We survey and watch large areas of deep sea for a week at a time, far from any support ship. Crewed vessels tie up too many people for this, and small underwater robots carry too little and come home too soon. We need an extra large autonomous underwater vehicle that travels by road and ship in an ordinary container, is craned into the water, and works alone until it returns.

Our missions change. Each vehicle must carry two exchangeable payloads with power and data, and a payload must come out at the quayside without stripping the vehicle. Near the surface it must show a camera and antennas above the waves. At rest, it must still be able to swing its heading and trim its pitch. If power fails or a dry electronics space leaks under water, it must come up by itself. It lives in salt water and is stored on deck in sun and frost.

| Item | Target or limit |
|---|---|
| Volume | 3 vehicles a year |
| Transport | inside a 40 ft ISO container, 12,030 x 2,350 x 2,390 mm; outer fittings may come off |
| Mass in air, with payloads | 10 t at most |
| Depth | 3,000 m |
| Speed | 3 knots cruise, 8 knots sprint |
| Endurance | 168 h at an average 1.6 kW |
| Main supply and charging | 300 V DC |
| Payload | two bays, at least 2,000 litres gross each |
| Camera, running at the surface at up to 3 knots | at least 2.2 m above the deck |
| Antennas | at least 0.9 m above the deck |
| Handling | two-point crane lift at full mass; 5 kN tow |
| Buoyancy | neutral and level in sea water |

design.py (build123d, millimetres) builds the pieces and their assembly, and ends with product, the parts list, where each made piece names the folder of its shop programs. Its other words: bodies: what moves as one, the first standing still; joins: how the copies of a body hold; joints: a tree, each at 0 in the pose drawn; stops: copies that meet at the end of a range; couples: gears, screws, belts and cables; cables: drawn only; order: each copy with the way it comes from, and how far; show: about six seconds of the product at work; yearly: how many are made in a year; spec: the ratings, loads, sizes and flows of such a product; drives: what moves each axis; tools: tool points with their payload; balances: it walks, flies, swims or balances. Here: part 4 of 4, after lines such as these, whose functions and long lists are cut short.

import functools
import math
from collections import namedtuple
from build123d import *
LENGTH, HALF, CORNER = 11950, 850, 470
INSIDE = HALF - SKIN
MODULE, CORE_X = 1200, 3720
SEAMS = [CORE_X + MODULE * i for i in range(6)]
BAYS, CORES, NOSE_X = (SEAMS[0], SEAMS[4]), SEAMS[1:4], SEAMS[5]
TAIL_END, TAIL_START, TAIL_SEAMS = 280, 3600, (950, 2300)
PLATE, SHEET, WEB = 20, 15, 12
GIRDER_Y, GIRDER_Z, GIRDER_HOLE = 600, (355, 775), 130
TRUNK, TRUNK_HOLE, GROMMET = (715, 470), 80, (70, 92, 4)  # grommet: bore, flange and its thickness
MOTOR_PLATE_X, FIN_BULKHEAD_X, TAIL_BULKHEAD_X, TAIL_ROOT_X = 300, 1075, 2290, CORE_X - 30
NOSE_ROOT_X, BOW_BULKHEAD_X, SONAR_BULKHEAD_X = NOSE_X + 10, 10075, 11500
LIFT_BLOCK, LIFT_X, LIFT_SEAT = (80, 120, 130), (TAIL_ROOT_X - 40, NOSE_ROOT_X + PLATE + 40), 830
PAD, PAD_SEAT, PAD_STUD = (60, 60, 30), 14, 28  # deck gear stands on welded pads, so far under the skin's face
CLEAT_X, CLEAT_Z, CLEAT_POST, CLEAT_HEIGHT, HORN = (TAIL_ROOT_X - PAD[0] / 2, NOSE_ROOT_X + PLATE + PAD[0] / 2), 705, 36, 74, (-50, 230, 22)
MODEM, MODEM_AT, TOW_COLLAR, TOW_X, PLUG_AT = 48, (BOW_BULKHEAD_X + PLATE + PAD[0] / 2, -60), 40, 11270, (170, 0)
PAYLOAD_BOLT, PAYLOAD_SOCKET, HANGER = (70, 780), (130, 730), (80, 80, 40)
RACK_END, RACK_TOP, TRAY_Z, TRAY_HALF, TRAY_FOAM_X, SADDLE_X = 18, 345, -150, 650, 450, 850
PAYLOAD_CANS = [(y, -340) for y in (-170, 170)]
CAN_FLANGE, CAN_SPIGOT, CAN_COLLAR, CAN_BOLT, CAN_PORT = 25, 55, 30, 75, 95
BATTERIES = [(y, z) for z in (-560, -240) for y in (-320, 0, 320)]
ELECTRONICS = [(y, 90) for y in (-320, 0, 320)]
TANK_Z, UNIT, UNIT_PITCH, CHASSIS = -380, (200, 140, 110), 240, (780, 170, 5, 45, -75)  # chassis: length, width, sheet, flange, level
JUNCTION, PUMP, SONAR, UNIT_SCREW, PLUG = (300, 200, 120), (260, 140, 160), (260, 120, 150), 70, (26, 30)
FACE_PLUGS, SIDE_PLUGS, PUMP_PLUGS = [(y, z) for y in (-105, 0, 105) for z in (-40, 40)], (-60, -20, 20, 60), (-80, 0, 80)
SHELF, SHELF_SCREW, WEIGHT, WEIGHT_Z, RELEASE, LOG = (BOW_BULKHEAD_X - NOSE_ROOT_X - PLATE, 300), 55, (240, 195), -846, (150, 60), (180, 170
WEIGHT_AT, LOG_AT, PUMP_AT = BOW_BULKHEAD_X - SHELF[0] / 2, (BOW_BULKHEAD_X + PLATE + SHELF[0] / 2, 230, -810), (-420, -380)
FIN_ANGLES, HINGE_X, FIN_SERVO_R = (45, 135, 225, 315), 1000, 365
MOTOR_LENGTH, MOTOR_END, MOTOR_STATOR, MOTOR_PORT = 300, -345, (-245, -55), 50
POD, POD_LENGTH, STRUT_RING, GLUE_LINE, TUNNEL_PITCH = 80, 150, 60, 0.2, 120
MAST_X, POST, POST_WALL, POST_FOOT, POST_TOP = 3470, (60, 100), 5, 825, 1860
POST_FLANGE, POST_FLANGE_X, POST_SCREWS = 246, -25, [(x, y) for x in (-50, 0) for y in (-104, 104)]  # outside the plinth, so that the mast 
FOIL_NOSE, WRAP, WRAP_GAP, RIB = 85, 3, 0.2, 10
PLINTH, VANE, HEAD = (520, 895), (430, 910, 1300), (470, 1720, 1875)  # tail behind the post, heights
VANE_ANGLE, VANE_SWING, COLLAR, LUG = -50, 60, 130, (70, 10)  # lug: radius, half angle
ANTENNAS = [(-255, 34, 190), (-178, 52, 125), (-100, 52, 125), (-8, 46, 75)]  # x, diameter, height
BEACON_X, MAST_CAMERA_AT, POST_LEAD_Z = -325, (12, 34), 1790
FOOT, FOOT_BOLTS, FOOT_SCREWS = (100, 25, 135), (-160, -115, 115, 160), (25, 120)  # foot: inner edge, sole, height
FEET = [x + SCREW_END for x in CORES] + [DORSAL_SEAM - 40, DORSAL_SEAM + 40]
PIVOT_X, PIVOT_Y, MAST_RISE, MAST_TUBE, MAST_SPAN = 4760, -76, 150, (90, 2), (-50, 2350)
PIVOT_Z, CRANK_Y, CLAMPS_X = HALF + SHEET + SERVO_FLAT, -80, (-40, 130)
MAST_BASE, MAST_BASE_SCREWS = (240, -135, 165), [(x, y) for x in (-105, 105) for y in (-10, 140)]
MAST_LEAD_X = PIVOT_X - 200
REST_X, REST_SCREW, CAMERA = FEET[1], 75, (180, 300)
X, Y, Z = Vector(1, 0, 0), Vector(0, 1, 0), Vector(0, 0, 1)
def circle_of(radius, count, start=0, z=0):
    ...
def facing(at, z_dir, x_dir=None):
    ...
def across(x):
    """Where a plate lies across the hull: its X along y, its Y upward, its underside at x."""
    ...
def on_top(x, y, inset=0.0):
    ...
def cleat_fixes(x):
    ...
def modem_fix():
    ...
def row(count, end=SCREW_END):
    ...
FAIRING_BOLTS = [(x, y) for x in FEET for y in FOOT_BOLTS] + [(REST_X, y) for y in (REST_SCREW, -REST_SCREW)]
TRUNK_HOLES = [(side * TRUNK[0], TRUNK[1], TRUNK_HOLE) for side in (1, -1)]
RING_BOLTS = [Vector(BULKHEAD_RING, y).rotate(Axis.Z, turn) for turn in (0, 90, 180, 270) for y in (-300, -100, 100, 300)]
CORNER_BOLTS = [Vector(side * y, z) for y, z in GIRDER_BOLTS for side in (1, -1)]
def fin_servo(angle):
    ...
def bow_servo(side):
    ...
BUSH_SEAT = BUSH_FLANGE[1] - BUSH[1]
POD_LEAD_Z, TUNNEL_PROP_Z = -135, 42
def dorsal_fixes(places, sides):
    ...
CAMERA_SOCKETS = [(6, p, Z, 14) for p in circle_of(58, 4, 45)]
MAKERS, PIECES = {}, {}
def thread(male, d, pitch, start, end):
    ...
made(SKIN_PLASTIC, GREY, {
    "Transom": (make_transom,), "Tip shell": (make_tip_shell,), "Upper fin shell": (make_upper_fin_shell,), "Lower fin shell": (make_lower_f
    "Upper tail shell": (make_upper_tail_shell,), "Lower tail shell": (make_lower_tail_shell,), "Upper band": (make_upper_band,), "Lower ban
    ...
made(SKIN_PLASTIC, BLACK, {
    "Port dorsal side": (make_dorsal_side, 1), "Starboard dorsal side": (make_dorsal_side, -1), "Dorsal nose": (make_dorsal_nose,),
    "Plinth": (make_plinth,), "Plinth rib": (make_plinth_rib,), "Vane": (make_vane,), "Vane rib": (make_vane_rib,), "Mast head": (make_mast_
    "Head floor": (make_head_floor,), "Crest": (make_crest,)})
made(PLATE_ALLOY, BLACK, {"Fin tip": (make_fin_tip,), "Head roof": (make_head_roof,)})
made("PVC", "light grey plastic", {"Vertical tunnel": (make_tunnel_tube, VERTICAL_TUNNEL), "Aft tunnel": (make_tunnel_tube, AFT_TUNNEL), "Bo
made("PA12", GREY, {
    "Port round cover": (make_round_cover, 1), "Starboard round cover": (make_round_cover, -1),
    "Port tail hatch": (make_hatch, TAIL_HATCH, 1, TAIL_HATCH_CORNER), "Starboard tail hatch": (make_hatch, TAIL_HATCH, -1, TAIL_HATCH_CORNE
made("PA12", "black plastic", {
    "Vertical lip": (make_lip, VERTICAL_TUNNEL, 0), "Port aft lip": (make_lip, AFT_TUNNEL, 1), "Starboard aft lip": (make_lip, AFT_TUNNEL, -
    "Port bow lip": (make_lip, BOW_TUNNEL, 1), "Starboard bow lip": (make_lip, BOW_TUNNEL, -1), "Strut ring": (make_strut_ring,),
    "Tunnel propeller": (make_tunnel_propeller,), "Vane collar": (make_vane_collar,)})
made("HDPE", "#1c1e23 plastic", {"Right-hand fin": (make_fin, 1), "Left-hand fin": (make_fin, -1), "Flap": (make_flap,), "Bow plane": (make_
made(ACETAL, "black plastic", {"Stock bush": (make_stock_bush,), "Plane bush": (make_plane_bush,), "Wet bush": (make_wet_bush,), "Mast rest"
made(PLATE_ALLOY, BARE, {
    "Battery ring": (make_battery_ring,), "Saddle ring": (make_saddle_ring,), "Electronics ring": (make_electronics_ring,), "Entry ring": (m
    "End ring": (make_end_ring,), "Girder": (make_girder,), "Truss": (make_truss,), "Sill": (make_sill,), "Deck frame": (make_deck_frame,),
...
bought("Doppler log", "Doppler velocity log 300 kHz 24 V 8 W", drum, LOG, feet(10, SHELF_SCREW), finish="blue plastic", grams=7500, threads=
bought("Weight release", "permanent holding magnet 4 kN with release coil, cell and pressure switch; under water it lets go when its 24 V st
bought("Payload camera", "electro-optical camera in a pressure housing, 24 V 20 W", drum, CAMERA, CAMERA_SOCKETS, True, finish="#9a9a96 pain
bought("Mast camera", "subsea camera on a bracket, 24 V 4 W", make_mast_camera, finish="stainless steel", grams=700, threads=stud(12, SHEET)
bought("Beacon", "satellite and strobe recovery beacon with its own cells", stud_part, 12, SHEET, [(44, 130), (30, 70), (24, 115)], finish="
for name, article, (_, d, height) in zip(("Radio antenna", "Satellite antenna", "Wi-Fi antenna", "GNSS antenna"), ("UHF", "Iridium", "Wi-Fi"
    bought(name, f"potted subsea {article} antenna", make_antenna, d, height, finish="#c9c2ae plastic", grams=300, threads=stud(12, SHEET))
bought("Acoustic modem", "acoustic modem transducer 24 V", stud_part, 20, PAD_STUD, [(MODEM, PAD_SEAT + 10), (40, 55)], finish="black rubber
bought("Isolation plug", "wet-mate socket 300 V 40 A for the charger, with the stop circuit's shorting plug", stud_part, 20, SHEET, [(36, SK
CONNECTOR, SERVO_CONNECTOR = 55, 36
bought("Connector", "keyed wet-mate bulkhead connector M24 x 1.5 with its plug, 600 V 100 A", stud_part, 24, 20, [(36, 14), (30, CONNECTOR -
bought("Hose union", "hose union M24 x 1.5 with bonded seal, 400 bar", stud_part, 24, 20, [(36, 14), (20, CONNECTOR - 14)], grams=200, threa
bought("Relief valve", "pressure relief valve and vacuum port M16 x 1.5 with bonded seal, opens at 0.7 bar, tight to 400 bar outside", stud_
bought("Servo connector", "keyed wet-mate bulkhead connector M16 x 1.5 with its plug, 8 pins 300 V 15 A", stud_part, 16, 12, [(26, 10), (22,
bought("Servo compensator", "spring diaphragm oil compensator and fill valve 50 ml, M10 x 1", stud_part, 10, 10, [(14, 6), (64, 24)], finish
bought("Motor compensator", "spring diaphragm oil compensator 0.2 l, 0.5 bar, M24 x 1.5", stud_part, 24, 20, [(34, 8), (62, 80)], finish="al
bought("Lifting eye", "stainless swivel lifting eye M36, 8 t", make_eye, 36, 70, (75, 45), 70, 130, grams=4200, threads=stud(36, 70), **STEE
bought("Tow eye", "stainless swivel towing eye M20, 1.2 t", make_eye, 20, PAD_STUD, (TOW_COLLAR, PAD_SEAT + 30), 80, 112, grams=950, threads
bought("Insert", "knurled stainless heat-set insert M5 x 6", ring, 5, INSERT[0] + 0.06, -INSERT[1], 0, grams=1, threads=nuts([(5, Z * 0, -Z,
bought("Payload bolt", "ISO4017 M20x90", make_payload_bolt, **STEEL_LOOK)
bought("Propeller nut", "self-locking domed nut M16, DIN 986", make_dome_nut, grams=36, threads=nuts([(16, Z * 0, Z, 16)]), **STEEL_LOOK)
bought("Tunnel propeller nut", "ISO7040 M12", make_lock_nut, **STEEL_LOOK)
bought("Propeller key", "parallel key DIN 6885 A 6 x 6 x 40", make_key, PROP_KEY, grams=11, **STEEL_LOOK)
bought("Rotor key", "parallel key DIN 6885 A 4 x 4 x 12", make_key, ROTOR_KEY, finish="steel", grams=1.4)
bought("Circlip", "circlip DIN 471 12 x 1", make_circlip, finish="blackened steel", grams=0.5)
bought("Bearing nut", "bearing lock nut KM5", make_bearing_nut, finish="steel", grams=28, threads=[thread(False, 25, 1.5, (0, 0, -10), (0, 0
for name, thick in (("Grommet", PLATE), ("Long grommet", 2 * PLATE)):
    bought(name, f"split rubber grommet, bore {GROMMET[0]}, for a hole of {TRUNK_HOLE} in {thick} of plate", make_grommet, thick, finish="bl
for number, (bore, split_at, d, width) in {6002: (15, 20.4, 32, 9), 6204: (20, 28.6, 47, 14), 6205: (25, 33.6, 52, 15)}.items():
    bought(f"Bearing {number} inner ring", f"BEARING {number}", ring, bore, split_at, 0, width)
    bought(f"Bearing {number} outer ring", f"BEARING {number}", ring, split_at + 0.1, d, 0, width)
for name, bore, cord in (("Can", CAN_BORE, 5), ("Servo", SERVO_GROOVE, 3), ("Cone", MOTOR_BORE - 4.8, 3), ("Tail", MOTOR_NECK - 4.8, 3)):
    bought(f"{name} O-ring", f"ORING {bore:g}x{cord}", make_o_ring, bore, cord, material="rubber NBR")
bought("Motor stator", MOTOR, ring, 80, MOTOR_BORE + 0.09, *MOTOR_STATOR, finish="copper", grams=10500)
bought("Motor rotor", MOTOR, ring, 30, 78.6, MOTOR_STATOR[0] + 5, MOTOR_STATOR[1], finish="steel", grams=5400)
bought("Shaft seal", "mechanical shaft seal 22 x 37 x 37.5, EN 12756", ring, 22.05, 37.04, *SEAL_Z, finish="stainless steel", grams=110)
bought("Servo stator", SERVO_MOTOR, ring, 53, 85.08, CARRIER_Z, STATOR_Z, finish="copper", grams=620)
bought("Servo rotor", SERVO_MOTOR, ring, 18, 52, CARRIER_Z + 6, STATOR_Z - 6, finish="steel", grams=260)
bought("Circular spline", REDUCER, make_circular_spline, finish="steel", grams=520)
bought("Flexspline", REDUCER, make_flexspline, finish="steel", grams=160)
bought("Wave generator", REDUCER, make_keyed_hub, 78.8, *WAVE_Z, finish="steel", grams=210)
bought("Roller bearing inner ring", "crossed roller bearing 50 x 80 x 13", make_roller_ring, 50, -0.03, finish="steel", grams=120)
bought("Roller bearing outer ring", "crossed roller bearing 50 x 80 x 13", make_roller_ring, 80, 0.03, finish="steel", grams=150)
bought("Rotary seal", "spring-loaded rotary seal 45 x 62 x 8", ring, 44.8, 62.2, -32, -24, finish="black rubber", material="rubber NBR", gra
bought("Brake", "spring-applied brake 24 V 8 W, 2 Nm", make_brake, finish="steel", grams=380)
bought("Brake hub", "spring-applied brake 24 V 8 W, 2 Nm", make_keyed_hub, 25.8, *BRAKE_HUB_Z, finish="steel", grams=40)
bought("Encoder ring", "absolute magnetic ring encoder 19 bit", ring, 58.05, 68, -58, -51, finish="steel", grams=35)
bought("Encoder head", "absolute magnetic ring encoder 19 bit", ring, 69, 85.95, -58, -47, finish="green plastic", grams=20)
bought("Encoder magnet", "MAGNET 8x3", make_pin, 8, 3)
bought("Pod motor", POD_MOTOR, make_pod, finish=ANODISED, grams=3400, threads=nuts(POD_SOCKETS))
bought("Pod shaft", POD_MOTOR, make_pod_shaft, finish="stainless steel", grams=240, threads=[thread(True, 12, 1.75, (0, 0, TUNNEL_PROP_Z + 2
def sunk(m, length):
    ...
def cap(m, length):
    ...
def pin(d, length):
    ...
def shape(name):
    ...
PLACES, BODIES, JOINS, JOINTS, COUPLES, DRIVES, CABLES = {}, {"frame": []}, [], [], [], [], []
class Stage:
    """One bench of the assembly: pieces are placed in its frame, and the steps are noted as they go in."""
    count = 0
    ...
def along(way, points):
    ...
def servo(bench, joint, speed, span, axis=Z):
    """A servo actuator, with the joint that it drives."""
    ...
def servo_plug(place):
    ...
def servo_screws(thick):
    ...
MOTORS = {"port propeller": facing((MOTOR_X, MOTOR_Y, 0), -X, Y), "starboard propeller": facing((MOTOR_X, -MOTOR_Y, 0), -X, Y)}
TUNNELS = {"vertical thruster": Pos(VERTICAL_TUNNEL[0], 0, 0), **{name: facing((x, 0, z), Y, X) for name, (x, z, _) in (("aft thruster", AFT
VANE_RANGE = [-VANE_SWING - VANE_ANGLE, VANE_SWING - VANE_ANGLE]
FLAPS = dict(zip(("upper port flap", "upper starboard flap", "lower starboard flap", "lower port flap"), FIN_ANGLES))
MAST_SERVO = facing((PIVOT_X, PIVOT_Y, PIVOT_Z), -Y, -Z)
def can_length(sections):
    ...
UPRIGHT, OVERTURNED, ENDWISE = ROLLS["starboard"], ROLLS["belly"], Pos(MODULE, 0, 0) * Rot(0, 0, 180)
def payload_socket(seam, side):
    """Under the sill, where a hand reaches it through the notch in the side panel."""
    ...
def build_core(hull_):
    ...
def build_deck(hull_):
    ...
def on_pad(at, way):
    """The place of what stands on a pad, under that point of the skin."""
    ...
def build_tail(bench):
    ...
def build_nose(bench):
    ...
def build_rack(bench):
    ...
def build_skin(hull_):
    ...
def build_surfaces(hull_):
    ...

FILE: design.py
def build_aft_mast(hull_):
    at = Pos(MAST_X, 0, 0)
    bench = hull_.sub(at)
    post = bench.put("Post", weld=bench.put("Post flange", Pos(0, 0, POST_FOOT)))
    hull_.take(bench, Z)
    hull_.screws(sunk(10, 30), along(-Z, [(x, y, POST_FOOT + SHEET) for x, y in POST_SCREWS]), at)
    bench = hull_.sub(at)
    bench.put("Plinth rib", Pos(0, 0, PLINTH[1] - RIB), glue=[bench.put("Plinth"), post])
    hull_.take(bench, Z * 1100)
    hull_.put("Vane collar", at * Pos(0, 0, VANE[1]), Z * 1000, glue=post)
    bench = hull_.sub(at * Rot(0, 0, VANE_ANGLE), "vane")
    vane = bench.put("Vane")
    bench.put("Vane rib", Pos(0, 0, VANE[1]), -Z, glue=vane)
    bench.put("Vane rib", Pos(0, 0, VANE[2] - RIB), glue=vane)
    bench.hinge("vane", (0, 0, VANE[1]), holds_by="load", range=VANE_RANGE)
    hull_.take(bench, Z * 1000)
    hull_.put("Vane collar", at * Pos(0, 0, VANE[2] + 0.3) * OVERTURNED, Z * 600, glue=post)
    bench = hull_.sub(at)
    head = bench.put("Mast head")
    bench.put("Head floor", Pos(0, 0, HEAD[1]), -Z, glue=[head, post])
    roof = bench.put("Head roof", Pos(0, 0, POST_TOP), glue=head)
    for piece, x in zip(("Radio antenna", "Satellite antenna", "Wi-Fi antenna", "GNSS antenna", "Beacon"), (*(a[0] for a in ANTENNAS), BEACON_X)):
        bench.put(piece, Pos(x, 0, HEAD[2]))
    bench.put("Mast camera", Pos(*MAST_CAMERA_AT, HEAD[2]))
    bench.put("Crest", Pos(0, RIB / 2, HEAD[2]) * UPRIGHT, glue=roof)
    hull_.take(bench, Z)


def build_camera_mast(hull_):
    hull_.put("Mast rest", Pos(0, 0, HALF) * across(REST_X - PLATE / 2))
    for x in FEET:
        for turn in (0, 180):
            hull_.put("Fairing foot", Pos(x, 0, HALF) * Rot(0, 0, turn) * across(-PLATE / 2))
    hull_.screws(cap(8, 50), along(-Z, [(x, y, HALF + FOOT[1]) for x, y in FAIRING_BOLTS]))
    joint, bench = "camera mast", hull_.sub(Pos(PIVOT_X, 0, 0))
    base = bench.put("Mast base", Pos(0, 0, HALF))
    bracket = bench.put("Pivot bracket", Pos(0, CRANK_Y - PLATE - 5, PIVOT_Z) * UPRIGHT, weld=base)
    bench.put("Stock bush", Pos(0, CRANK_Y - PLATE - 5 + BUSH_SEAT, PIVOT_Z) * UPRIGHT, Y, press=bracket)
    bench.take(servo(hull_.sub(MAST_SERVO), joint, 10, [0, 90]), Z)
    bench.screws(sunk(10, 30), servo_screws(SHEET), Pos(-PIVOT_X, 0, 0) * MAST_SERVO)
    boom, line = bench.sub(Pos(0, 0, PIVOT_Z), joint), Pos(0, 0, MAST_RISE)
    crank = boom.put("Mast crank", Pos(0, CRANK_Y, 0) * UPRIGHT)
    clamps = [boom.put("Mast clamp", line * across(x), Y, weld=crank) for x in CLAMPS_X]
    tube = boom.put("Mast tube", line * across(0), X * 300, weld=clamps)
    end = line * across(MAST_SPAN[1])
    boom.put("Camera adapter", end, X, weld=tube)
    camera = boom.put("Payload camera", end * Pos(0, 0, 10), X)
    boom.screws(cap(6, 20), along(Z, [at for _, at, _, _ in CAMERA_SOCKETS]), end, singly=True)
    bench.take(boom, Z)
    stock = bench.put("Mast stock", Pos(-PIVOT_X, 0, 0) * MAST_SERVO, -Y, joint)
    bench.put(pin(10, 80), facing((-40, CRANK_Y - PLATE / 2, PIVOT_Z), X), -X, joint, press=stock)
    hull_.take(bench, Z)
    hull_.screws(cap(10, 40), along(-Z, [(PIVOT_X + x, y, HALF + SHEET) for x, y in MAST_BASE_SCREWS]))
    for side, piece in ((1, "Port dorsal side"), (-1, "Starboard dorsal side")):
        hull_.put(piece, way=Y * side)
        hull_.screws(sunk(5, 14), dorsal_fixes(FEET[:-1], [side]))
    hull_.put("Dorsal nose")
    hull_.screws(sunk(5, 14), dorsal_fixes(FEET[-1:], (1, -1)))
    return camera


def build_deck_gear(hull_):
    for x in LIFT_X:
        hull_.put("Lifting eye", Pos(x, 0, LIFT_SEAT))
    for at, way in cleat_fixes(CLEAT_X[0]) + cleat_fixes(CLEAT_X[1]):
        bench = hull_.sub(on_pad(at, way))
        bench.put("Cleat horn", facing((0, 0, CLEAT_HEIGHT), X), X, weld=bench.put("Cleat post"))
        hull_.take(bench, -way)
    at, way = on_top(TOW_X, 0)
    hull_.put("Tow eye", on_pad(at, way) * Rot(0, 0, 90), -way)
    hull_.put("Acoustic modem", on_pad(*modem_fix()))
    hull_.put("Isolation plug", Pos(CORE_X + PLUG_AT[0], PLUG_AT[1], INSIDE))


# Cables are tied to the frame every 300, and the edges that they pass are rounded
def socket(can_, turn):
    """The tip of a connector on an electronics can, so many degrees round from port over the top."""
    y, z = ELECTRONICS[can_]
    return Vector(SEAMS[3] + PLATE / 2 + can_length(1) + CONNECTOR, y, z) + (Y * CAN_PORT).rotate(Axis.X, turn)


def shifted(point, x=None, y=None, z=None):
    return Vector(*(old if new is None else new for old, new in zip(Vector(point), (x, y, z))))


def lane(side, number, x):
    """One of five places in a trunk, the row of holes along each upper corner of the frame."""
    place = Vector(x, TRUNK[0], TRUNK[1]) + (Z * 25).rotate(Axis.X, 72 * number)
    return shifted(place, y=side * place.Y)


def out_of_core(tip, side, number, x, level):
    """From a connector in the core, under the girder and up into the trunk."""
    place = lane(side, number, x)
    return [tip, shifted(tip, x), Vector(x, tip.Y + side * 40, level), shifted(place, z=level), place]


def junction_plug(back, way, y, z):
    """The tip of a plug on a junction box's face, or with a y beyond the box's edge, on that side; then a point straight out from it."""
    if abs(y) > JUNCTION[0] / 2:
        x = back + way * JUNCTION[2] / 2
        return [Vector(x, math.copysign(JUNCTION[0] / 2 + PLUG[1], y), z), Vector(x, y, z)]
    return [Vector(back + way * (JUNCTION[2] + PLUG[1] + out), y, z) for out in (0, 70)]

def payload_lead(seam, side):
    """From a payload's socket up into the trunk."""
    top = payload_socket(seam, side) + Z * PLATE
    return [top, shifted(top, z=lane(side, 3, 0).Z)]


def wire_payload(hull_, seam):
    """From can to can, and from each can's outer connector round the tray to its socket."""
    y, z = PAYLOAD_CANS[1]
    x, out = seam + RACK_END + WEB + can_length(1) + CONNECTOR, 45
    hull_.cable(10, (x, y - CAN_PORT, z), (x + out, y - CAN_PORT, z), (x + out, CAN_PORT - y, z), (x, CAN_PORT - y, z))
    for side, colour in ((1, "blue"), (-1, "black")):
        tip, plug = Vector(x, side * (y + CAN_PORT), z), payload_socket(seam, side) - Z * CONNECTOR
        hull_.cable(10, tip, tip + X * out, shifted(plug, x + out, z=z), shifted(plug, x + out, z=100), plug - Z * 100, plug, finish=f"{colour} rubber")


def wire_core(hull_):
    loop = lambda d, a, b, out, **more: hull_.cable(d, a, a + X * out, shifted(b, a.X + out), b, **more)
    x = SEAMS[1] + PLATE / 2 + can_length(3) + CONNECTOR
    poles = [Vector(x, y + way * side * CAN_PORT, z) for way, cans in ((1, BATTERIES[:3]), (-1, BATTERIES[:2:-1])) for y, z in cans for side in (-1, 1)]
    for a, b in zip(poles[1::2], poles[2::2]):
        loop(18, a, b, 110, finish="orange rubber")
    for pole, turn, out in ((poles[-1], 240, 62), (poles[0], 300, 85)):
        loop(18, socket(0, turn), pole, out, finish="orange rubber")
    loop(18, socket(0, 0), socket(1, 180), 70, finish="orange rubber")
    loop(10, socket(0, 60), socket(2, 120), 40)
    loop(10, socket(1, 0), socket(2, 180), 50)
    for seam, turn, number, way in ((BAYS[0], 300, 3, 1), (BAYS[1], 240, 3, -1)):
        lead = payload_lead(seam, 1)
        hull_.cable(10, *lead, lane(1, number, lead[-1].X + way * 120), *out_of_core(socket(2, turn), 1, number, 8475 - 15 * way, 250 - 10 * way)[::-1], finish="blue rubber")
        wire_payload(hull_, seam)


def wire_tail(hull_):
    plug = functools.partial(junction_plug, TAIL_BULKHEAD_X, -1)
    slope = lambda side, number, y, z: [lane(side, number, TAIL_START), Vector(3000, y, z)]
    for side, turn in ((1, 60), (-1, 120)):
        tip = (MOTORS["port propeller" if side > 0 else "starboard propeller"] * Pos(circle_of(MOTOR_PORT, 1, 45, MOTOR_END - CONNECTOR)[0])).position
        hull_.cable(18, *out_of_core(socket(1, turn), side, 0, 8464, 330), *slope(side, 0, side * 560, 100), (TAIL_BULKHEAD_X - 100, side * 560, 100),
                    (1300, side * 385, tip.Z), (1000, side * 385, tip.Z), tip + X * 120, tip, finish="orange rubber")
    for d, tip, side, number, x, level, y, z, colour in ((16, socket(0, 120), -1, 1, 8490, 305, -520, 60, "orange"), (14, socket(1, 240), -1, 2, 8490, 280, -480, 20, "orange"),
                                                         (12, socket(2, 60), 1, 1, 8490, 305, 520, 60, "blue")):
        hull_.cable(d, *out_of_core(tip, side, number, x, level), *slope(side, number, y, z), *plug(y, z)[::-1], finish=f"{colour} rubber")
    lead = payload_lead(BAYS[0], -1)
    hull_.cable(10, *lead, lane(-1, 3, lead[-1].X - 120), *slope(-1, 3, -440, -20), *plug(-440, -20)[::-1])
    for angle in FIN_ANGLES:
        out = Y.rotate(Axis.X, angle)
        start, tip = plug(math.copysign(105, out.Y), math.copysign(40, out.Z)), servo_plug(fin_servo(angle))
        hull_.cable(10, *start, shifted(tip - out * 45, 1400), tip - out * 45, tip)
    pod = lambda joint, out: (TUNNELS[joint] * Pos(out, 0, POD_LEAD_Z)).position
    hull_.cable(10, *plug(0, 40), (1500, 0, 0), (1200, 0, POD_LEAD_Z), pod("vertical thruster", POD / 2))
    hull_.cable(10, *plug(0, -40), shifted(pod("aft thruster", 0), plug(0, 0)[1].X), pod("aft thruster", POD / 2))
    studs = [*((x, 0) for x, _, _ in ANTENNAS), MAST_CAMERA_AT]
    for i, (x, y) in enumerate(studs):
        spare = Vector(1, 1, 1) * 3.8 * (i - 2)
        run = [p + spare for p in (plug(300, 20)[1], Vector(3050, 300, 20), Vector(3050, 0, 100), Vector(3050, 0, 680), Vector(MAST_X, 0, 680))]
        top, stud_ = shifted(run[-1], z=POST_LEAD_Z + spare.Z), Vector(MAST_X + x, y, POST_TOP)
        hull_.cable(5, shifted(run[0], y=JUNCTION[0] / 2 + PLUG[1]), *run, top, shifted(stud_, z=top.Z + 30 * (x > -POST[0] / 2)), stud_)

    def down(y, z, number):
        """Aft between the top foam blocks, and down to the junction box."""
        x, level = 2880 + 40 * number, 600 - 30 * number
        return [Vector(x, 0, level), Vector(x, 0, z + 60), Vector(x, y, z), *plug(y, z)[::-1]], level

    run, level = down(340, -20, 0)
    hull_.cable(12, (CORE_X + PLUG_AT[0], 0, INSIDE - SHEET), (CORE_X + PLUG_AT[0], 0, level), *run, finish="red rubber")
    run, level = down(380, -60, 1)
    tip = servo_plug(MAST_SERVO)
    hull_.cable(6, tip, tip + Y * 20, shifted(tip + Y * 20, PIVOT_X - 60), shifted(tip, MAST_LEAD_X - 20, 150), shifted(tip, MAST_LEAD_X - 20, 12), (MAST_LEAD_X - 20, 12, level), *run)
    run, level = down(-380, -60, 2)
    boom = hull_.sub(body="camera mast")
    line = Vector(PIVOT_X, 0, PIVOT_Z + MAST_RISE)
    boom.cable(10, line + X * (MAST_SPAN[1] + 10 - PLUG[1]), line + X * (MAST_SPAN[0] - 20), line + Vector(-330, -40, -130), (MAST_LEAD_X, -12, HALF + 45), (MAST_LEAD_X, -12, level), *run,
               finish="blue rubber", moving=2)


def wire_nose(hull_):
    back = BOW_BULKHEAD_X + PLATE
    plug = functools.partial(junction_plug, back, 1)
    slope = lambda side, number, y, z: [lane(side, number, NOSE_ROOT_X + 90), lane(side, number, NOSE_ROOT_X + 110) - Vector(0, side * 40, 170), Vector(NOSE_ROOT_X + 130, y, z)]
    for d, tip, side, number, x, level, y, z, colour in ((16, socket(0, 180), -1, 1, 8464, 255, -290, 20, "orange"), (12, socket(1, 300), -1, 2, 8478, 230, -265, -20, "orange"),
                                                         (12, socket(2, 0), 1, 1, 8464, 280, 290, 20, "blue")):
        hull_.cable(d, *out_of_core(tip, side, number, x, level), *slope(side, number, y, z), *plug(y, z)[::-1], finish=f"{colour} rubber")
    lead = payload_lead(BAYS[1], -1)
    hull_.cable(10, *lead, lane(-1, 3, lead[-1].X + 120), *slope(-1, 3, -240, -60), *plug(-240, -60)[::-1])
    for side in (1, -1):
        tip = servo_plug(bow_servo(side))
        hull_.cable(10, *plug(side * 235, 60), shifted(tip, y=side * 235), tip)
    tip = Vector(WEIGHT_AT + RELEASE[0] / 2 + PLUG[1], 0, WEIGHT_Z + WEIGHT[1] + RELEASE[1] - PLUG[1])
    hull_.cable(10, tip, tip + X * 35, tip + Vector(35, 240, 0), (tip.X + 35, 240, -60), *plug(240, -60)[::-1], finish="red rubber")
    tip = Vector(SONAR_BULKHEAD_X + PLATE + SONAR[2] / 2, SONAR[0] / 2 + PLUG[1], 0)
    hull_.cable(10, *plug(105, 40), (11380, 220, 180), (tip.X, 220, 180), shifted(tip, y=220), tip, finish="blue rubber")
    at = modem_fix()[0] - Z * (PAD_SEAT + PAD_STUD)
    hull_.cable(8, plug(0, 40)[0], (10660, 0, 40), (10660, at.Y, 620), shifted(at, z=620), at, finish="blue rubber")
    pod = lambda out: (TUNNELS["bow thruster"] * Pos(out, 0, POD_LEAD_Z)).position
    hull_.cable(10, *plug(0, -40), shifted(pod(210), z=-40), pod(210), pod(POD / 2))
    tip = Vector(LOG_AT) + Vector(LOG[0] / 2 + PLUG[1], 0, LOG[1] - PLUG[1])
    hull_.cable(10, plug(105, -40)[0], (tip.X + 90, 105, -40), (tip.X + 90, tip.Y, -160), tip + X * 90, tip, finish="blue rubber")
    pump = [Vector(back + PUMP[2] + PLUG[1], PUMP_AT[0] + y, PUMP_AT[1]) for y in PUMP_PLUGS]
    hull_.cable(10, *plug(-105, -40), shifted(pump[1], plug(0, 0)[1].X + 20), pump[1])
    fore, aft = (Vector(x + way * (can_length(1) + CONNECTOR), 0, TANK_Z) for x, way in ((NOSE_ROOT_X + PLATE, 1), (TAIL_ROOT_X, -1)))
    water, air = fore - Z * CAN_PORT, fore + Z * CAN_PORT
    hull_.cable(14, pump[2], shifted(pump[2], fore.X + 80), water + X * 80, water, finish="grey rubber")
    for side, start in ((-1, [pump[0], pump[0] + X * 90]), (1, [air, air + X * 80, (fore.X + 80, 420, -200)])):
        end = aft + Z * side * CAN_PORT
        hull_.cable(14, *start, (pump[0].X + 90, side * 420, -70), *slope(side, 4, side * 420, -70)[::-1], lane(side, 4, TAIL_START), (3150, side * 670, -260),
                    shifted(end, end.X - 90, side * 400), end - X * 90, end, finish="grey rubber")


def build():
    hull_ = Stage()
    build_core(hull_)
    for subframe, way, place in ((build_tail, -X, across(CORE_X - PLATE / 2)), (build_nose, X, facing((NOSE_X + PLATE / 2, 0, 0), -X, -Y))):
        hull_.take(subframe(hull_.sub()), way)
        hull_.screws(sunk(12, 40), along(-Z, [p + Z * PLATE for p in RING_BOLTS]), place)
        hull_.screws(sunk(12, 40), along(-Z, [p + Z * PLATE for p in CORNER_BOLTS]), place, approach=Z * 700)
    for piece, places in (("Grommet", [x - PLATE / 2 for x in SEAMS[1:5]]), ("Long grommet", (TAIL_ROOT_X, NOSE_ROOT_X - PLATE))):
        hull_.spring_in(piece, *(across(x) * Pos(y, z) for x in places for y, z, _ in TRUNK_HOLES))
    build_deck(hull_)
    for seam in BAYS:
        hull_.take(build_rack(hull_.sub(Pos(seam, 0, 0))), Z * -1300)
        hull_.screws("Payload bolt", along(Z, [(seam + x, side * PAYLOAD_BOLT[1], GIRDER_Z[0] - HANGER[2]) for x in row(2, PAYLOAD_BOLT[0]) for side in (1, -1)]))
    for wire in (wire_core, wire_tail, wire_nose):
        wire(hull_)
    build_skin(hull_)
    build_surfaces(hull_)
    build_deck_gear(hull_)
    build_aft_mast(hull_)
    return hull_.steps, build_camera_mast(hull_)


ORDER, CAMERA_COPY = build()


def copies(name):
    """The copies of a piece in their places. A made piece's planned threads go into the parts list."""
    piece = shape(name)
    if "folder" in PIECES[name]:
        turned_ = [thread(male, d, pitch, (0, 0, a), (0, 0, b)) for male, d, pitch, a, b in getattr(piece, "threads", ())]
        tapped_ = [thread(False, h.tap, h.pitch, h.at, h.at + h.along * h.tap_depth) for h in getattr(piece, "holes", ()) if h.tap]
        PIECES[name].update({"threads": turned_ + tapped_} if turned_ + tapped_ else {})
    return [Compound.cast(piece.wrapped.Moved(place.wrapped)) for place in PLACES[name]]


if __name__ == "__main__":
    assembly = Compound(children=[
        *copies("Battery ring"),  # Battery ring
        *copies("Girder"),  # Girder
        *copies("Truss"),  # Truss
        *copies("Foam rail"),  # Foam rail
        *copies("Saddle ring"),  # Saddle ring
        *copies("Electronics ring"),  # Electronics ring
        *copies("Entry ring"),  # Entry ring
        *copies("Sill"),  # Sill
        *copies("Thread pad"),  # Thread pad
        *copies("End ring"),  # End ring
        *copies("Connector"),  # Connector
        *copies("Side foam"),  # Side foam
        *copies("Countersunk screw M10x40"),  # Countersunk screw M10x40
        *copies("Blind cap"),  # Blind cap
        *copies("Can O-ring"),  # Can O-ring
        *copies("Chassis"),  # Chassis
        *copies("Cap screw M6x14"),  # Cap screw M6x14
        *copies("Main contactor"),  # Main contactor
        *copies("Servo supply"),  # Servo supply
        *copies("Hotel supply"),  # Hotel supply
        *copies("Can tube"),  # Can tube
        *copies("Six-port cap"),  # Six-port cap
        *copies("Relief valve"),  # Relief valve
        *copies("Controller board"),  # Controller board
        *copies("Cap screw M3x8"),  # Cap screw M3x8
        *copies("Countersunk screw M8x35"),  # Countersunk screw M8x35
        *copies("Countersunk screw M12x40"),  # Countersunk screw M12x40
        *copies("Port inverter"),  # Port inverter
        *copies("Starboard inverter"),  # Starboard inverter
        *copies("Tunnel inverter"),  # Tunnel inverter
        *copies("Autonomy computer"),  # Autonomy computer
        *copies("Inertial unit"),  # Inertial unit
        *copies("Ethernet switch"),  # Ethernet switch
        *copies("Core foam"),  # Core foam
        *copies("Cap screw M12x40"),  # Cap screw M12x40
        *copies("Battery pack"),  # Battery pack
        *copies("Can coupler"),  # Can coupler
        *copies("Two-port cap"),  # Two-port cap
        *copies("Monitor board"),  # Monitor board
        *copies("Tail root bulkhead"),  # Tail root bulkhead
        *copies("Lift block"),  # Lift block
        *copies("Tail side stringer"),  # Tail side stringer
        *copies("Tail keel stringer"),  # Tail keel stringer
        *copies("Tail girder"),  # Tail girder
        *copies("Mast pad"),  # Mast pad
        *copies("Tail bulkhead"),  # Tail bulkhead
        *copies("Fin side stringer"),  # Fin side stringer
        *copies("Fin keel stringer"),  # Fin keel stringer
        *copies("Fin bulkhead"),  # Fin bulkhead
        *copies("Spar block"),  # Spar block
        *copies("Tip stringer"),  # Tip stringer
        *copies("Motor plate"),  # Motor plate
        *copies("Transom block"),  # Transom block
        *copies("Servo nose"),  # Servo nose
        *copies("Stock bush"),  # Stock bush
        *copies("Rotary seal"),  # Rotary seal
        *copies("Roller bearing outer ring"),  # Roller bearing outer ring
        *copies("Roller bearing inner ring"),  # Roller bearing inner ring
        *copies("Output hub"),  # Output hub
        *copies("Encoder head"),  # Encoder head
        *copies("Encoder ring"),  # Encoder ring
        *copies("Flexspline"),  # Flexspline
        *copies("Cap screw M8x16"),  # Cap screw M8x16
        *copies("Servo O-ring"),  # Servo O-ring
        *copies("Servo housing"),  # Servo housing
        *copies("Bearing 6002 outer ring"),  # Bearing 6002 outer ring
        *copies("Bearing 6002 inner ring"),  # Bearing 6002 inner ring
        *copies("Servo stator"),  # Servo stator
        *copies("Rotor shaft"),  # Rotor shaft
        *copies("Servo rotor"),  # Servo rotor
        *copies("Rotor key"),  # Rotor key
        *copies("Wave generator"),  # Wave generator
        *copies("Circlip"),  # Circlip
        *copies("Dowel 5x16"),  # Dowel 5x16
        *copies("Bearing carrier"),  # Bearing carrier
        *copies("Brake"),  # Brake
        *copies("Brake hub"),  # Brake hub
        *copies("Cap screw M4x25"),  # Cap screw M4x25
        *copies("Encoder magnet"),  # Encoder magnet
        *copies("Circular spline"),  # Circular spline
        *copies("Countersunk screw M6x65"),  # Countersunk screw M6x65
        *copies("Servo cap"),  # Servo cap
        *copies("Servo connector"),  # Servo connector
        *copies("Servo compensator"),  # Servo compensator
        *copies("Servo board"),  # Servo board
        *copies("Countersunk screw M6x55"),  # Countersunk screw M6x55
        *copies("Cap screw M10x35"),  # Cap screw M10x35
        *copies("Motor cone"),  # Motor cone
        *copies("Wet bush"),  # Wet bush
        *copies("Shaft seal"),  # Shaft seal
        *copies("Propeller shaft"),  # Propeller shaft
        *copies("Bearing 6205 outer ring"),  # Bearing 6205 outer ring
        *copies("Bearing 6205 inner ring"),  # Bearing 6205 inner ring
        *copies("Bearing nut"),  # Bearing nut
        *copies("Bearing retainer"),  # Bearing retainer
        *copies("Cap screw M5x14"),  # Cap screw M5x14
        *copies("Motor rotor"),  # Motor rotor
        *copies("Bearing 6204 outer ring"),  # Bearing 6204 outer ring
        *copies("Bearing 6204 inner ring"),  # Bearing 6204 inner ring
        *copies("Cone O-ring"),  # Cone O-ring
        *copies("Motor housing"),  # Motor housing
        *copies("Motor stator"),  # Motor stator
        *copies("Countersunk screw M6x20"),  # Countersunk screw M6x20
        *copies("Motor tail"),  # Motor tail
        *copies("Tail O-ring"),  # Tail O-ring
        *copies("Motor compensator"),  # Motor compensator
        *copies("Cap screw M8x30"),  # Cap screw M8x30
        *copies("Junction box"),  # Junction box
        *copies("Cap screw M10x40"),  # Cap screw M10x40
        *copies("Hose union"),  # Hose union
        *copies("Anode"),  # Anode
        *copies("Cap screw M10x50"),  # Cap screw M10x50
        *copies("Trim foam"),  # Trim foam
        *copies("Cap screw M12x45"),  # Cap screw M12x45
        *copies("Nose root bulkhead"),  # Nose root bulkhead
        *copies("Cheek stringer"),  # Cheek stringer
        *copies("Shelf"),  # Shelf
        *copies("Nose girder"),  # Nose girder
        *copies("Bow bulkhead"),  # Bow bulkhead
        *copies("Stock carrier"),  # Stock carrier
        *copies("Nose side stringer"),  # Nose side stringer
        *copies("Nose crown stringer"),  # Nose crown stringer
        *copies("Nose keel stringer"),  # Nose keel stringer
        *copies("Sonar bulkhead"),  # Sonar bulkhead
        *copies("Weight release"),  # Weight release
        *copies("Drop weight"),  # Drop weight
        *copies("Doppler log"),  # Doppler log
        *copies("Trim pump"),  # Trim pump
        *copies("Forward sonar"),  # Forward sonar
        *copies("Grommet"),  # Grommet
        *copies("Long grommet"),  # Long grommet
        *copies("Top foam"),  # Top foam
        *copies("Cap screw M12x35"),  # Cap screw M12x35
        *copies("Deck frame"),  # Deck frame
        *copies("Countersunk screw M8x30"),  # Countersunk screw M8x30
        *copies("Rack back"),  # Rack back
        *copies("Rack side"),  # Rack side
        *copies("Rack keel"),  # Rack keel
        *copies("Tray"),  # Tray
        *copies("Can saddle"),  # Can saddle
        *copies("Rack front"),  # Rack front
        *copies("Hanger"),  # Hanger
        *copies("Payload electronics"),  # Payload electronics
        *copies("Countersunk screw M12x30"),  # Countersunk screw M12x30
        *copies("Payload bolt"),  # Payload bolt
        *copies("Upper band"),  # Upper band
        *copies("Countersunk screw M8x25"),  # Countersunk screw M8x25
        *copies("Lower band"),  # Lower band
        *copies("Upper tail shell"),  # Upper tail shell
        *copies("Lower tail shell"),  # Lower tail shell
        *copies("Upper fin shell"),  # Upper fin shell
        *copies("Lower fin shell"),  # Lower fin shell
        *copies("Tip shell"),  # Tip shell
        *copies("Upper nose shell"),  # Upper nose shell
        *copies("Lower nose shell"),  # Lower nose shell
        *copies("Insert"),  # Insert
        *copies("Nose cap"),  # Nose cap
        *copies("Transom"),  # Transom
        *copies("Mast deck panel"),  # Mast deck panel
        *copies("Corner panel"),  # Corner panel
        *copies("Bay side panel"),  # Bay side panel
        *copies("Bay corner panel"),  # Bay corner panel
        *copies("Bay belly panel"),  # Bay belly panel
        *copies("Deck panel"),  # Deck panel
        *copies("Side panel"),  # Side panel
        *copies("Belly panel"),  # Belly panel
        *copies("Fore deck panel"),  # Fore deck panel
        *copies("Port round cover"),  # Port round cover
        *copies("Countersunk screw M5x14"),  # Countersunk screw M5x14
        *copies("Port tail hatch"),  # Port tail hatch
        *copies("Port nose hatch"),  # Port nose hatch
        *copies("Countersunk screw M5x10"),  # Countersunk screw M5x10
        *copies("Starboard round cover"),  # Starboard round cover
        *copies("Starboard tail hatch"),  # Starboard tail hatch
        *copies("Starboard nose hatch"),  # Starboard nose hatch
        *copies("Strut ring"),  # Strut ring
        *copies("Pod motor"),  # Pod motor
        *copies("Pod shaft"),  # Pod shaft
        *copies("Tunnel propeller"),  # Tunnel propeller
        *copies("Tunnel propeller nut"),  # Tunnel propeller nut
        *copies("Vertical tunnel"),  # Vertical tunnel
        *copies("Vertical lip"),  # Vertical lip
        *copies("Aft tunnel"),  # Aft tunnel
        *copies("Port aft lip"),  # Port aft lip
        *copies("Starboard aft lip"),  # Starboard aft lip
        *copies("Bow tunnel"),  # Bow tunnel
        *copies("Port bow lip"),  # Port bow lip
        *copies("Starboard bow lip"),  # Starboard bow lip
        *copies("Flap stock"),  # Flap stock
        *copies("Flap"),  # Flap
        *copies("Dowel 8x50"),  # Dowel 8x50
        *copies("Spar"),  # Spar
        *copies("Right-hand fin"),  # Right-hand fin
        *copies("Fin tip"),  # Fin tip
        *copies("Flap pivot"),  # Flap pivot
        *copies("Countersunk screw M8x20"),  # Countersunk screw M8x20
        *copies("Left-hand fin"),  # Left-hand fin
        *copies("Plane stock"),  # Plane stock
        *copies("Stock collar"),  # Stock collar
        *copies("Dowel 8x65"),  # Dowel 8x65
        *copies("Plane bush"),  # Plane bush
        *copies("Countersunk screw M6x35"),  # Countersunk screw M6x35
        *copies("Bow plane"),  # Bow plane
        *copies("Countersunk screw M12x35"),  # Countersunk screw M12x35
        *copies("Propeller key"),  # Propeller key
        *copies("Port propeller"),  # Port propeller
        *copies("Propeller nut"),  # Propeller nut
        *copies("Starboard propeller"),  # Starboard propeller
        *copies("Lifting eye"),  # Lifting eye
        *copies("Cleat post"),  # Cleat post
        *copies("Cleat horn"),  # Cleat horn
        *copies("Tow eye"),  # Tow eye
        *copies("Acoustic modem"),  # Acoustic modem
        *copies("Isolation plug"),  # Isolation plug
        *copies("Post flange"),  # Post flange
        *copies("Post"),  # Post
        *copies("Countersunk screw M10x30"),  # Countersunk screw M10x30
        *copies("Plinth"),  # Plinth
        *copies("Plinth rib"),  # Plinth rib
        *copies("Vane collar"),  # Vane collar
        *copies("Vane"),  # Vane
        *copies("Vane rib"),  # Vane rib
        *copies("Mast head"),  # Mast head
        *copies("Head floor"),  # Head floor
        *copies("Head roof"),  # Head roof
        *copies("Radio antenna"),  # Radio antenna
        *copies("Satellite antenna"),  # Satellite antenna
        *copies("Wi-Fi antenna"),  # Wi-Fi antenna
        *copies("GNSS antenna"),  # GNSS antenna
        *copies("Beacon"),  # Beacon
        *copies("Mast camera"),  # Mast camera
        *copies("Crest"),  # Crest
        *copies("Mast rest"),  # Mast rest
        *copies("Fairing foot"),  # Fairing foot
        *copies("Cap screw M8x50"),  # Cap screw M8x50
        *copies("Mast base"),  # Mast base
        *copies("Pivot bracket"),  # Pivot bracket
        *copies("Mast crank"),  # Mast crank
        *copies("Mast clamp"),  # Mast clamp
        *copies("Mast tube"),  # Mast tube
        *copies("Camera adapter"),  # Camera adapter
        *copies("Payload camera"),  # Payload camera
        *copies("Cap screw M6x20"),  # Cap screw M6x20
        *copies("Mast stock"),  # Mast stock
        *copies("Dowel 10x80"),  # Dowel 10x80
        *copies("Port dorsal side"),  # Port dorsal side
        *copies("Starboard dorsal side"),  # Starboard dorsal side
        *copies("Dorsal nose"),  # Dorsal nose
    ])

# What it is sized for, at 0.6 of yield
#   Sea pressure of 30 MPa on the cans. At 8 knots: 1.4 kN and 49 Nm on each propeller, 3.7 kN on a fin, 140 Nm on its flap, 3.1 kN on a plane.
#   50 kN on each lifting eye, 2 kN on a cleat, 5 kN on the towing eye. The camera mast is raised at 3 knots at most, with the camera above water.
product = {
    "name": "Extra large autonomous underwater vehicle",
    "yearly": 3,
    "balances": True,
    "pieces": PIECES,
    "bodies": BODIES,
    "joins": JOINS,
    "joints": JOINTS,
    "stops": [{"joint": "vane", "at": end, "between": ["Vane rib-1", "Vane collar-1"]} for end in VANE_RANGE],
    "couples": COUPLES,
    "drives": DRIVES,
    "tools": [{"on": CAMERA_COPY, "at": [PIVOT_X + MAST_SPAN[1] + CAMERA[1], 0, HALF + PIVOT_Z + MAST_RISE], "payload_kg": 0}],  # the camera is the mast's whole load
    # Rails
    #   300 V, 150 A: six battery cans on a ring main (orange, 18), each with its own fuse, contactor and monitor board, to the main contactor in the power can.
    #   The battery cans' monitor boards run on their packs' 24 V standby output, and the hotel supply is tapped ahead of the main contactor, so that the vehicle starts from cold.
    #   100 V, 40 A: servo supply in the power can, along the two power trunks (orange, 16) to the tail and nose junction boxes.
    #   24 V, 40 A: hotel supply in the power can, to the control can (black, 10) and in the power trunks.
    #   The drive can's monitor board gets 24 V and CAN by the lead from the control can (black, 10), a payload can's gets 24 V and Ethernet by its payload's plugs.
    #   Charging, 300 V, 40 A: from the isolation plug's socket (red, 12) through the tail junction box and its power trunk to the contactor unit's fused input.
    #   The 300 V rail floats, and the insulation monitor watches it against the frame. In the cans, each unit's fan carries its heat to the wall.
    # Motors
    #   Propellers, 300 V, 35 A each, 55 A peak: port and starboard inverter (60 A) in the drive can; a cable each (orange, 18) with the Hall sensors' pairs.
    #   Tunnel thrusters, 300 V, 7 A each, 10 A peak: tunnel inverter (3 x 12 A); feeds (orange, 14 and 12) to the junction boxes, then a lead each (black, 10).
    #   Four flaps, two planes and the camera mast, 100 V, 2 A each, 4 A peak: the servo board in each actuator, fed with 100 V and CAN from a junction box.
    #   The servo board also makes 24 V and switches the brake (0.35 A), reads the output encoder by its lead, and carries the rotor's encoder chip.
    #   Trim pump, 100 V, 3 A: its own driver, from the nose junction box. It is joined to each tank's lower port, and the upper ports to each other for the air.
    #   These three lines (grey, 14) are hoses with a steel carcass against the sea's pressure, and stand among the cables
    # Sensors, 24 V, to the Ethernet switch in the control can by the data trunks (blue, 12)
    #   Nose junction box: sonar, Doppler log, acoustic modem, depth gauge. Tail junction box: four antennas, mast camera, payload camera, depth gauge.
    #   Each payload has two plugs under the sills: 24 V from a junction box (black, 10) and Ethernet from the control can (blue, 10). The beacon has its own cells.
    # Stop circuit
    #   The isolation plug on deck (red, 12) is in series with the main contactor's coil: pulled, it cuts all drives, and the brakes close.
    #   A leak, insulation or depth fault or a watchdog timeout makes the controller board open that coil and cut the weight release's 24 V (red, 10).
    #   Silence from the monitor board in a payload can or the drive can cuts that 24 V too.
    #   Under water the release then fires from its own cell; in air its permanent magnet holds the weight with all power off.
    # In each electronics can a harness runs from unit to unit, with the 300 V bus, CAN and the cores that a connector's lead brings for the other units.
    "cables": CABLES,
    "order": ORDER,
    "show": [
        {"move": {"port plane": 90, "starboard plane": 90, "vane": -VANE_ANGLE, "port propeller": 360, "starboard propeller": -360}, "seconds": 1.5},
        {"move": {"port plane": 110, "starboard plane": 110, **dict(zip(FLAPS, (-25, 25, 25, -25))), "port propeller": 1080, "starboard propeller": -1080}, "seconds": 1.5},
        {"move": {"port plane": 90, "starboard plane": 90, **dict.fromkeys(FLAPS, 25), "port propeller": 1800, "starboard propeller": -1800}, "seconds": 1.5},
        {"move": {"camera mast": 90, **dict.fromkeys(FLAPS, 0), **dict.fromkeys(TUNNELS, 720), "port propeller": 2160, "starboard propeller": -2160}, "seconds": 2.5}],
    "spec": {"size": [12000, None, None], "grams": 9000000, "volts": 300, "watts": 1600, "run_hours": 168},
}
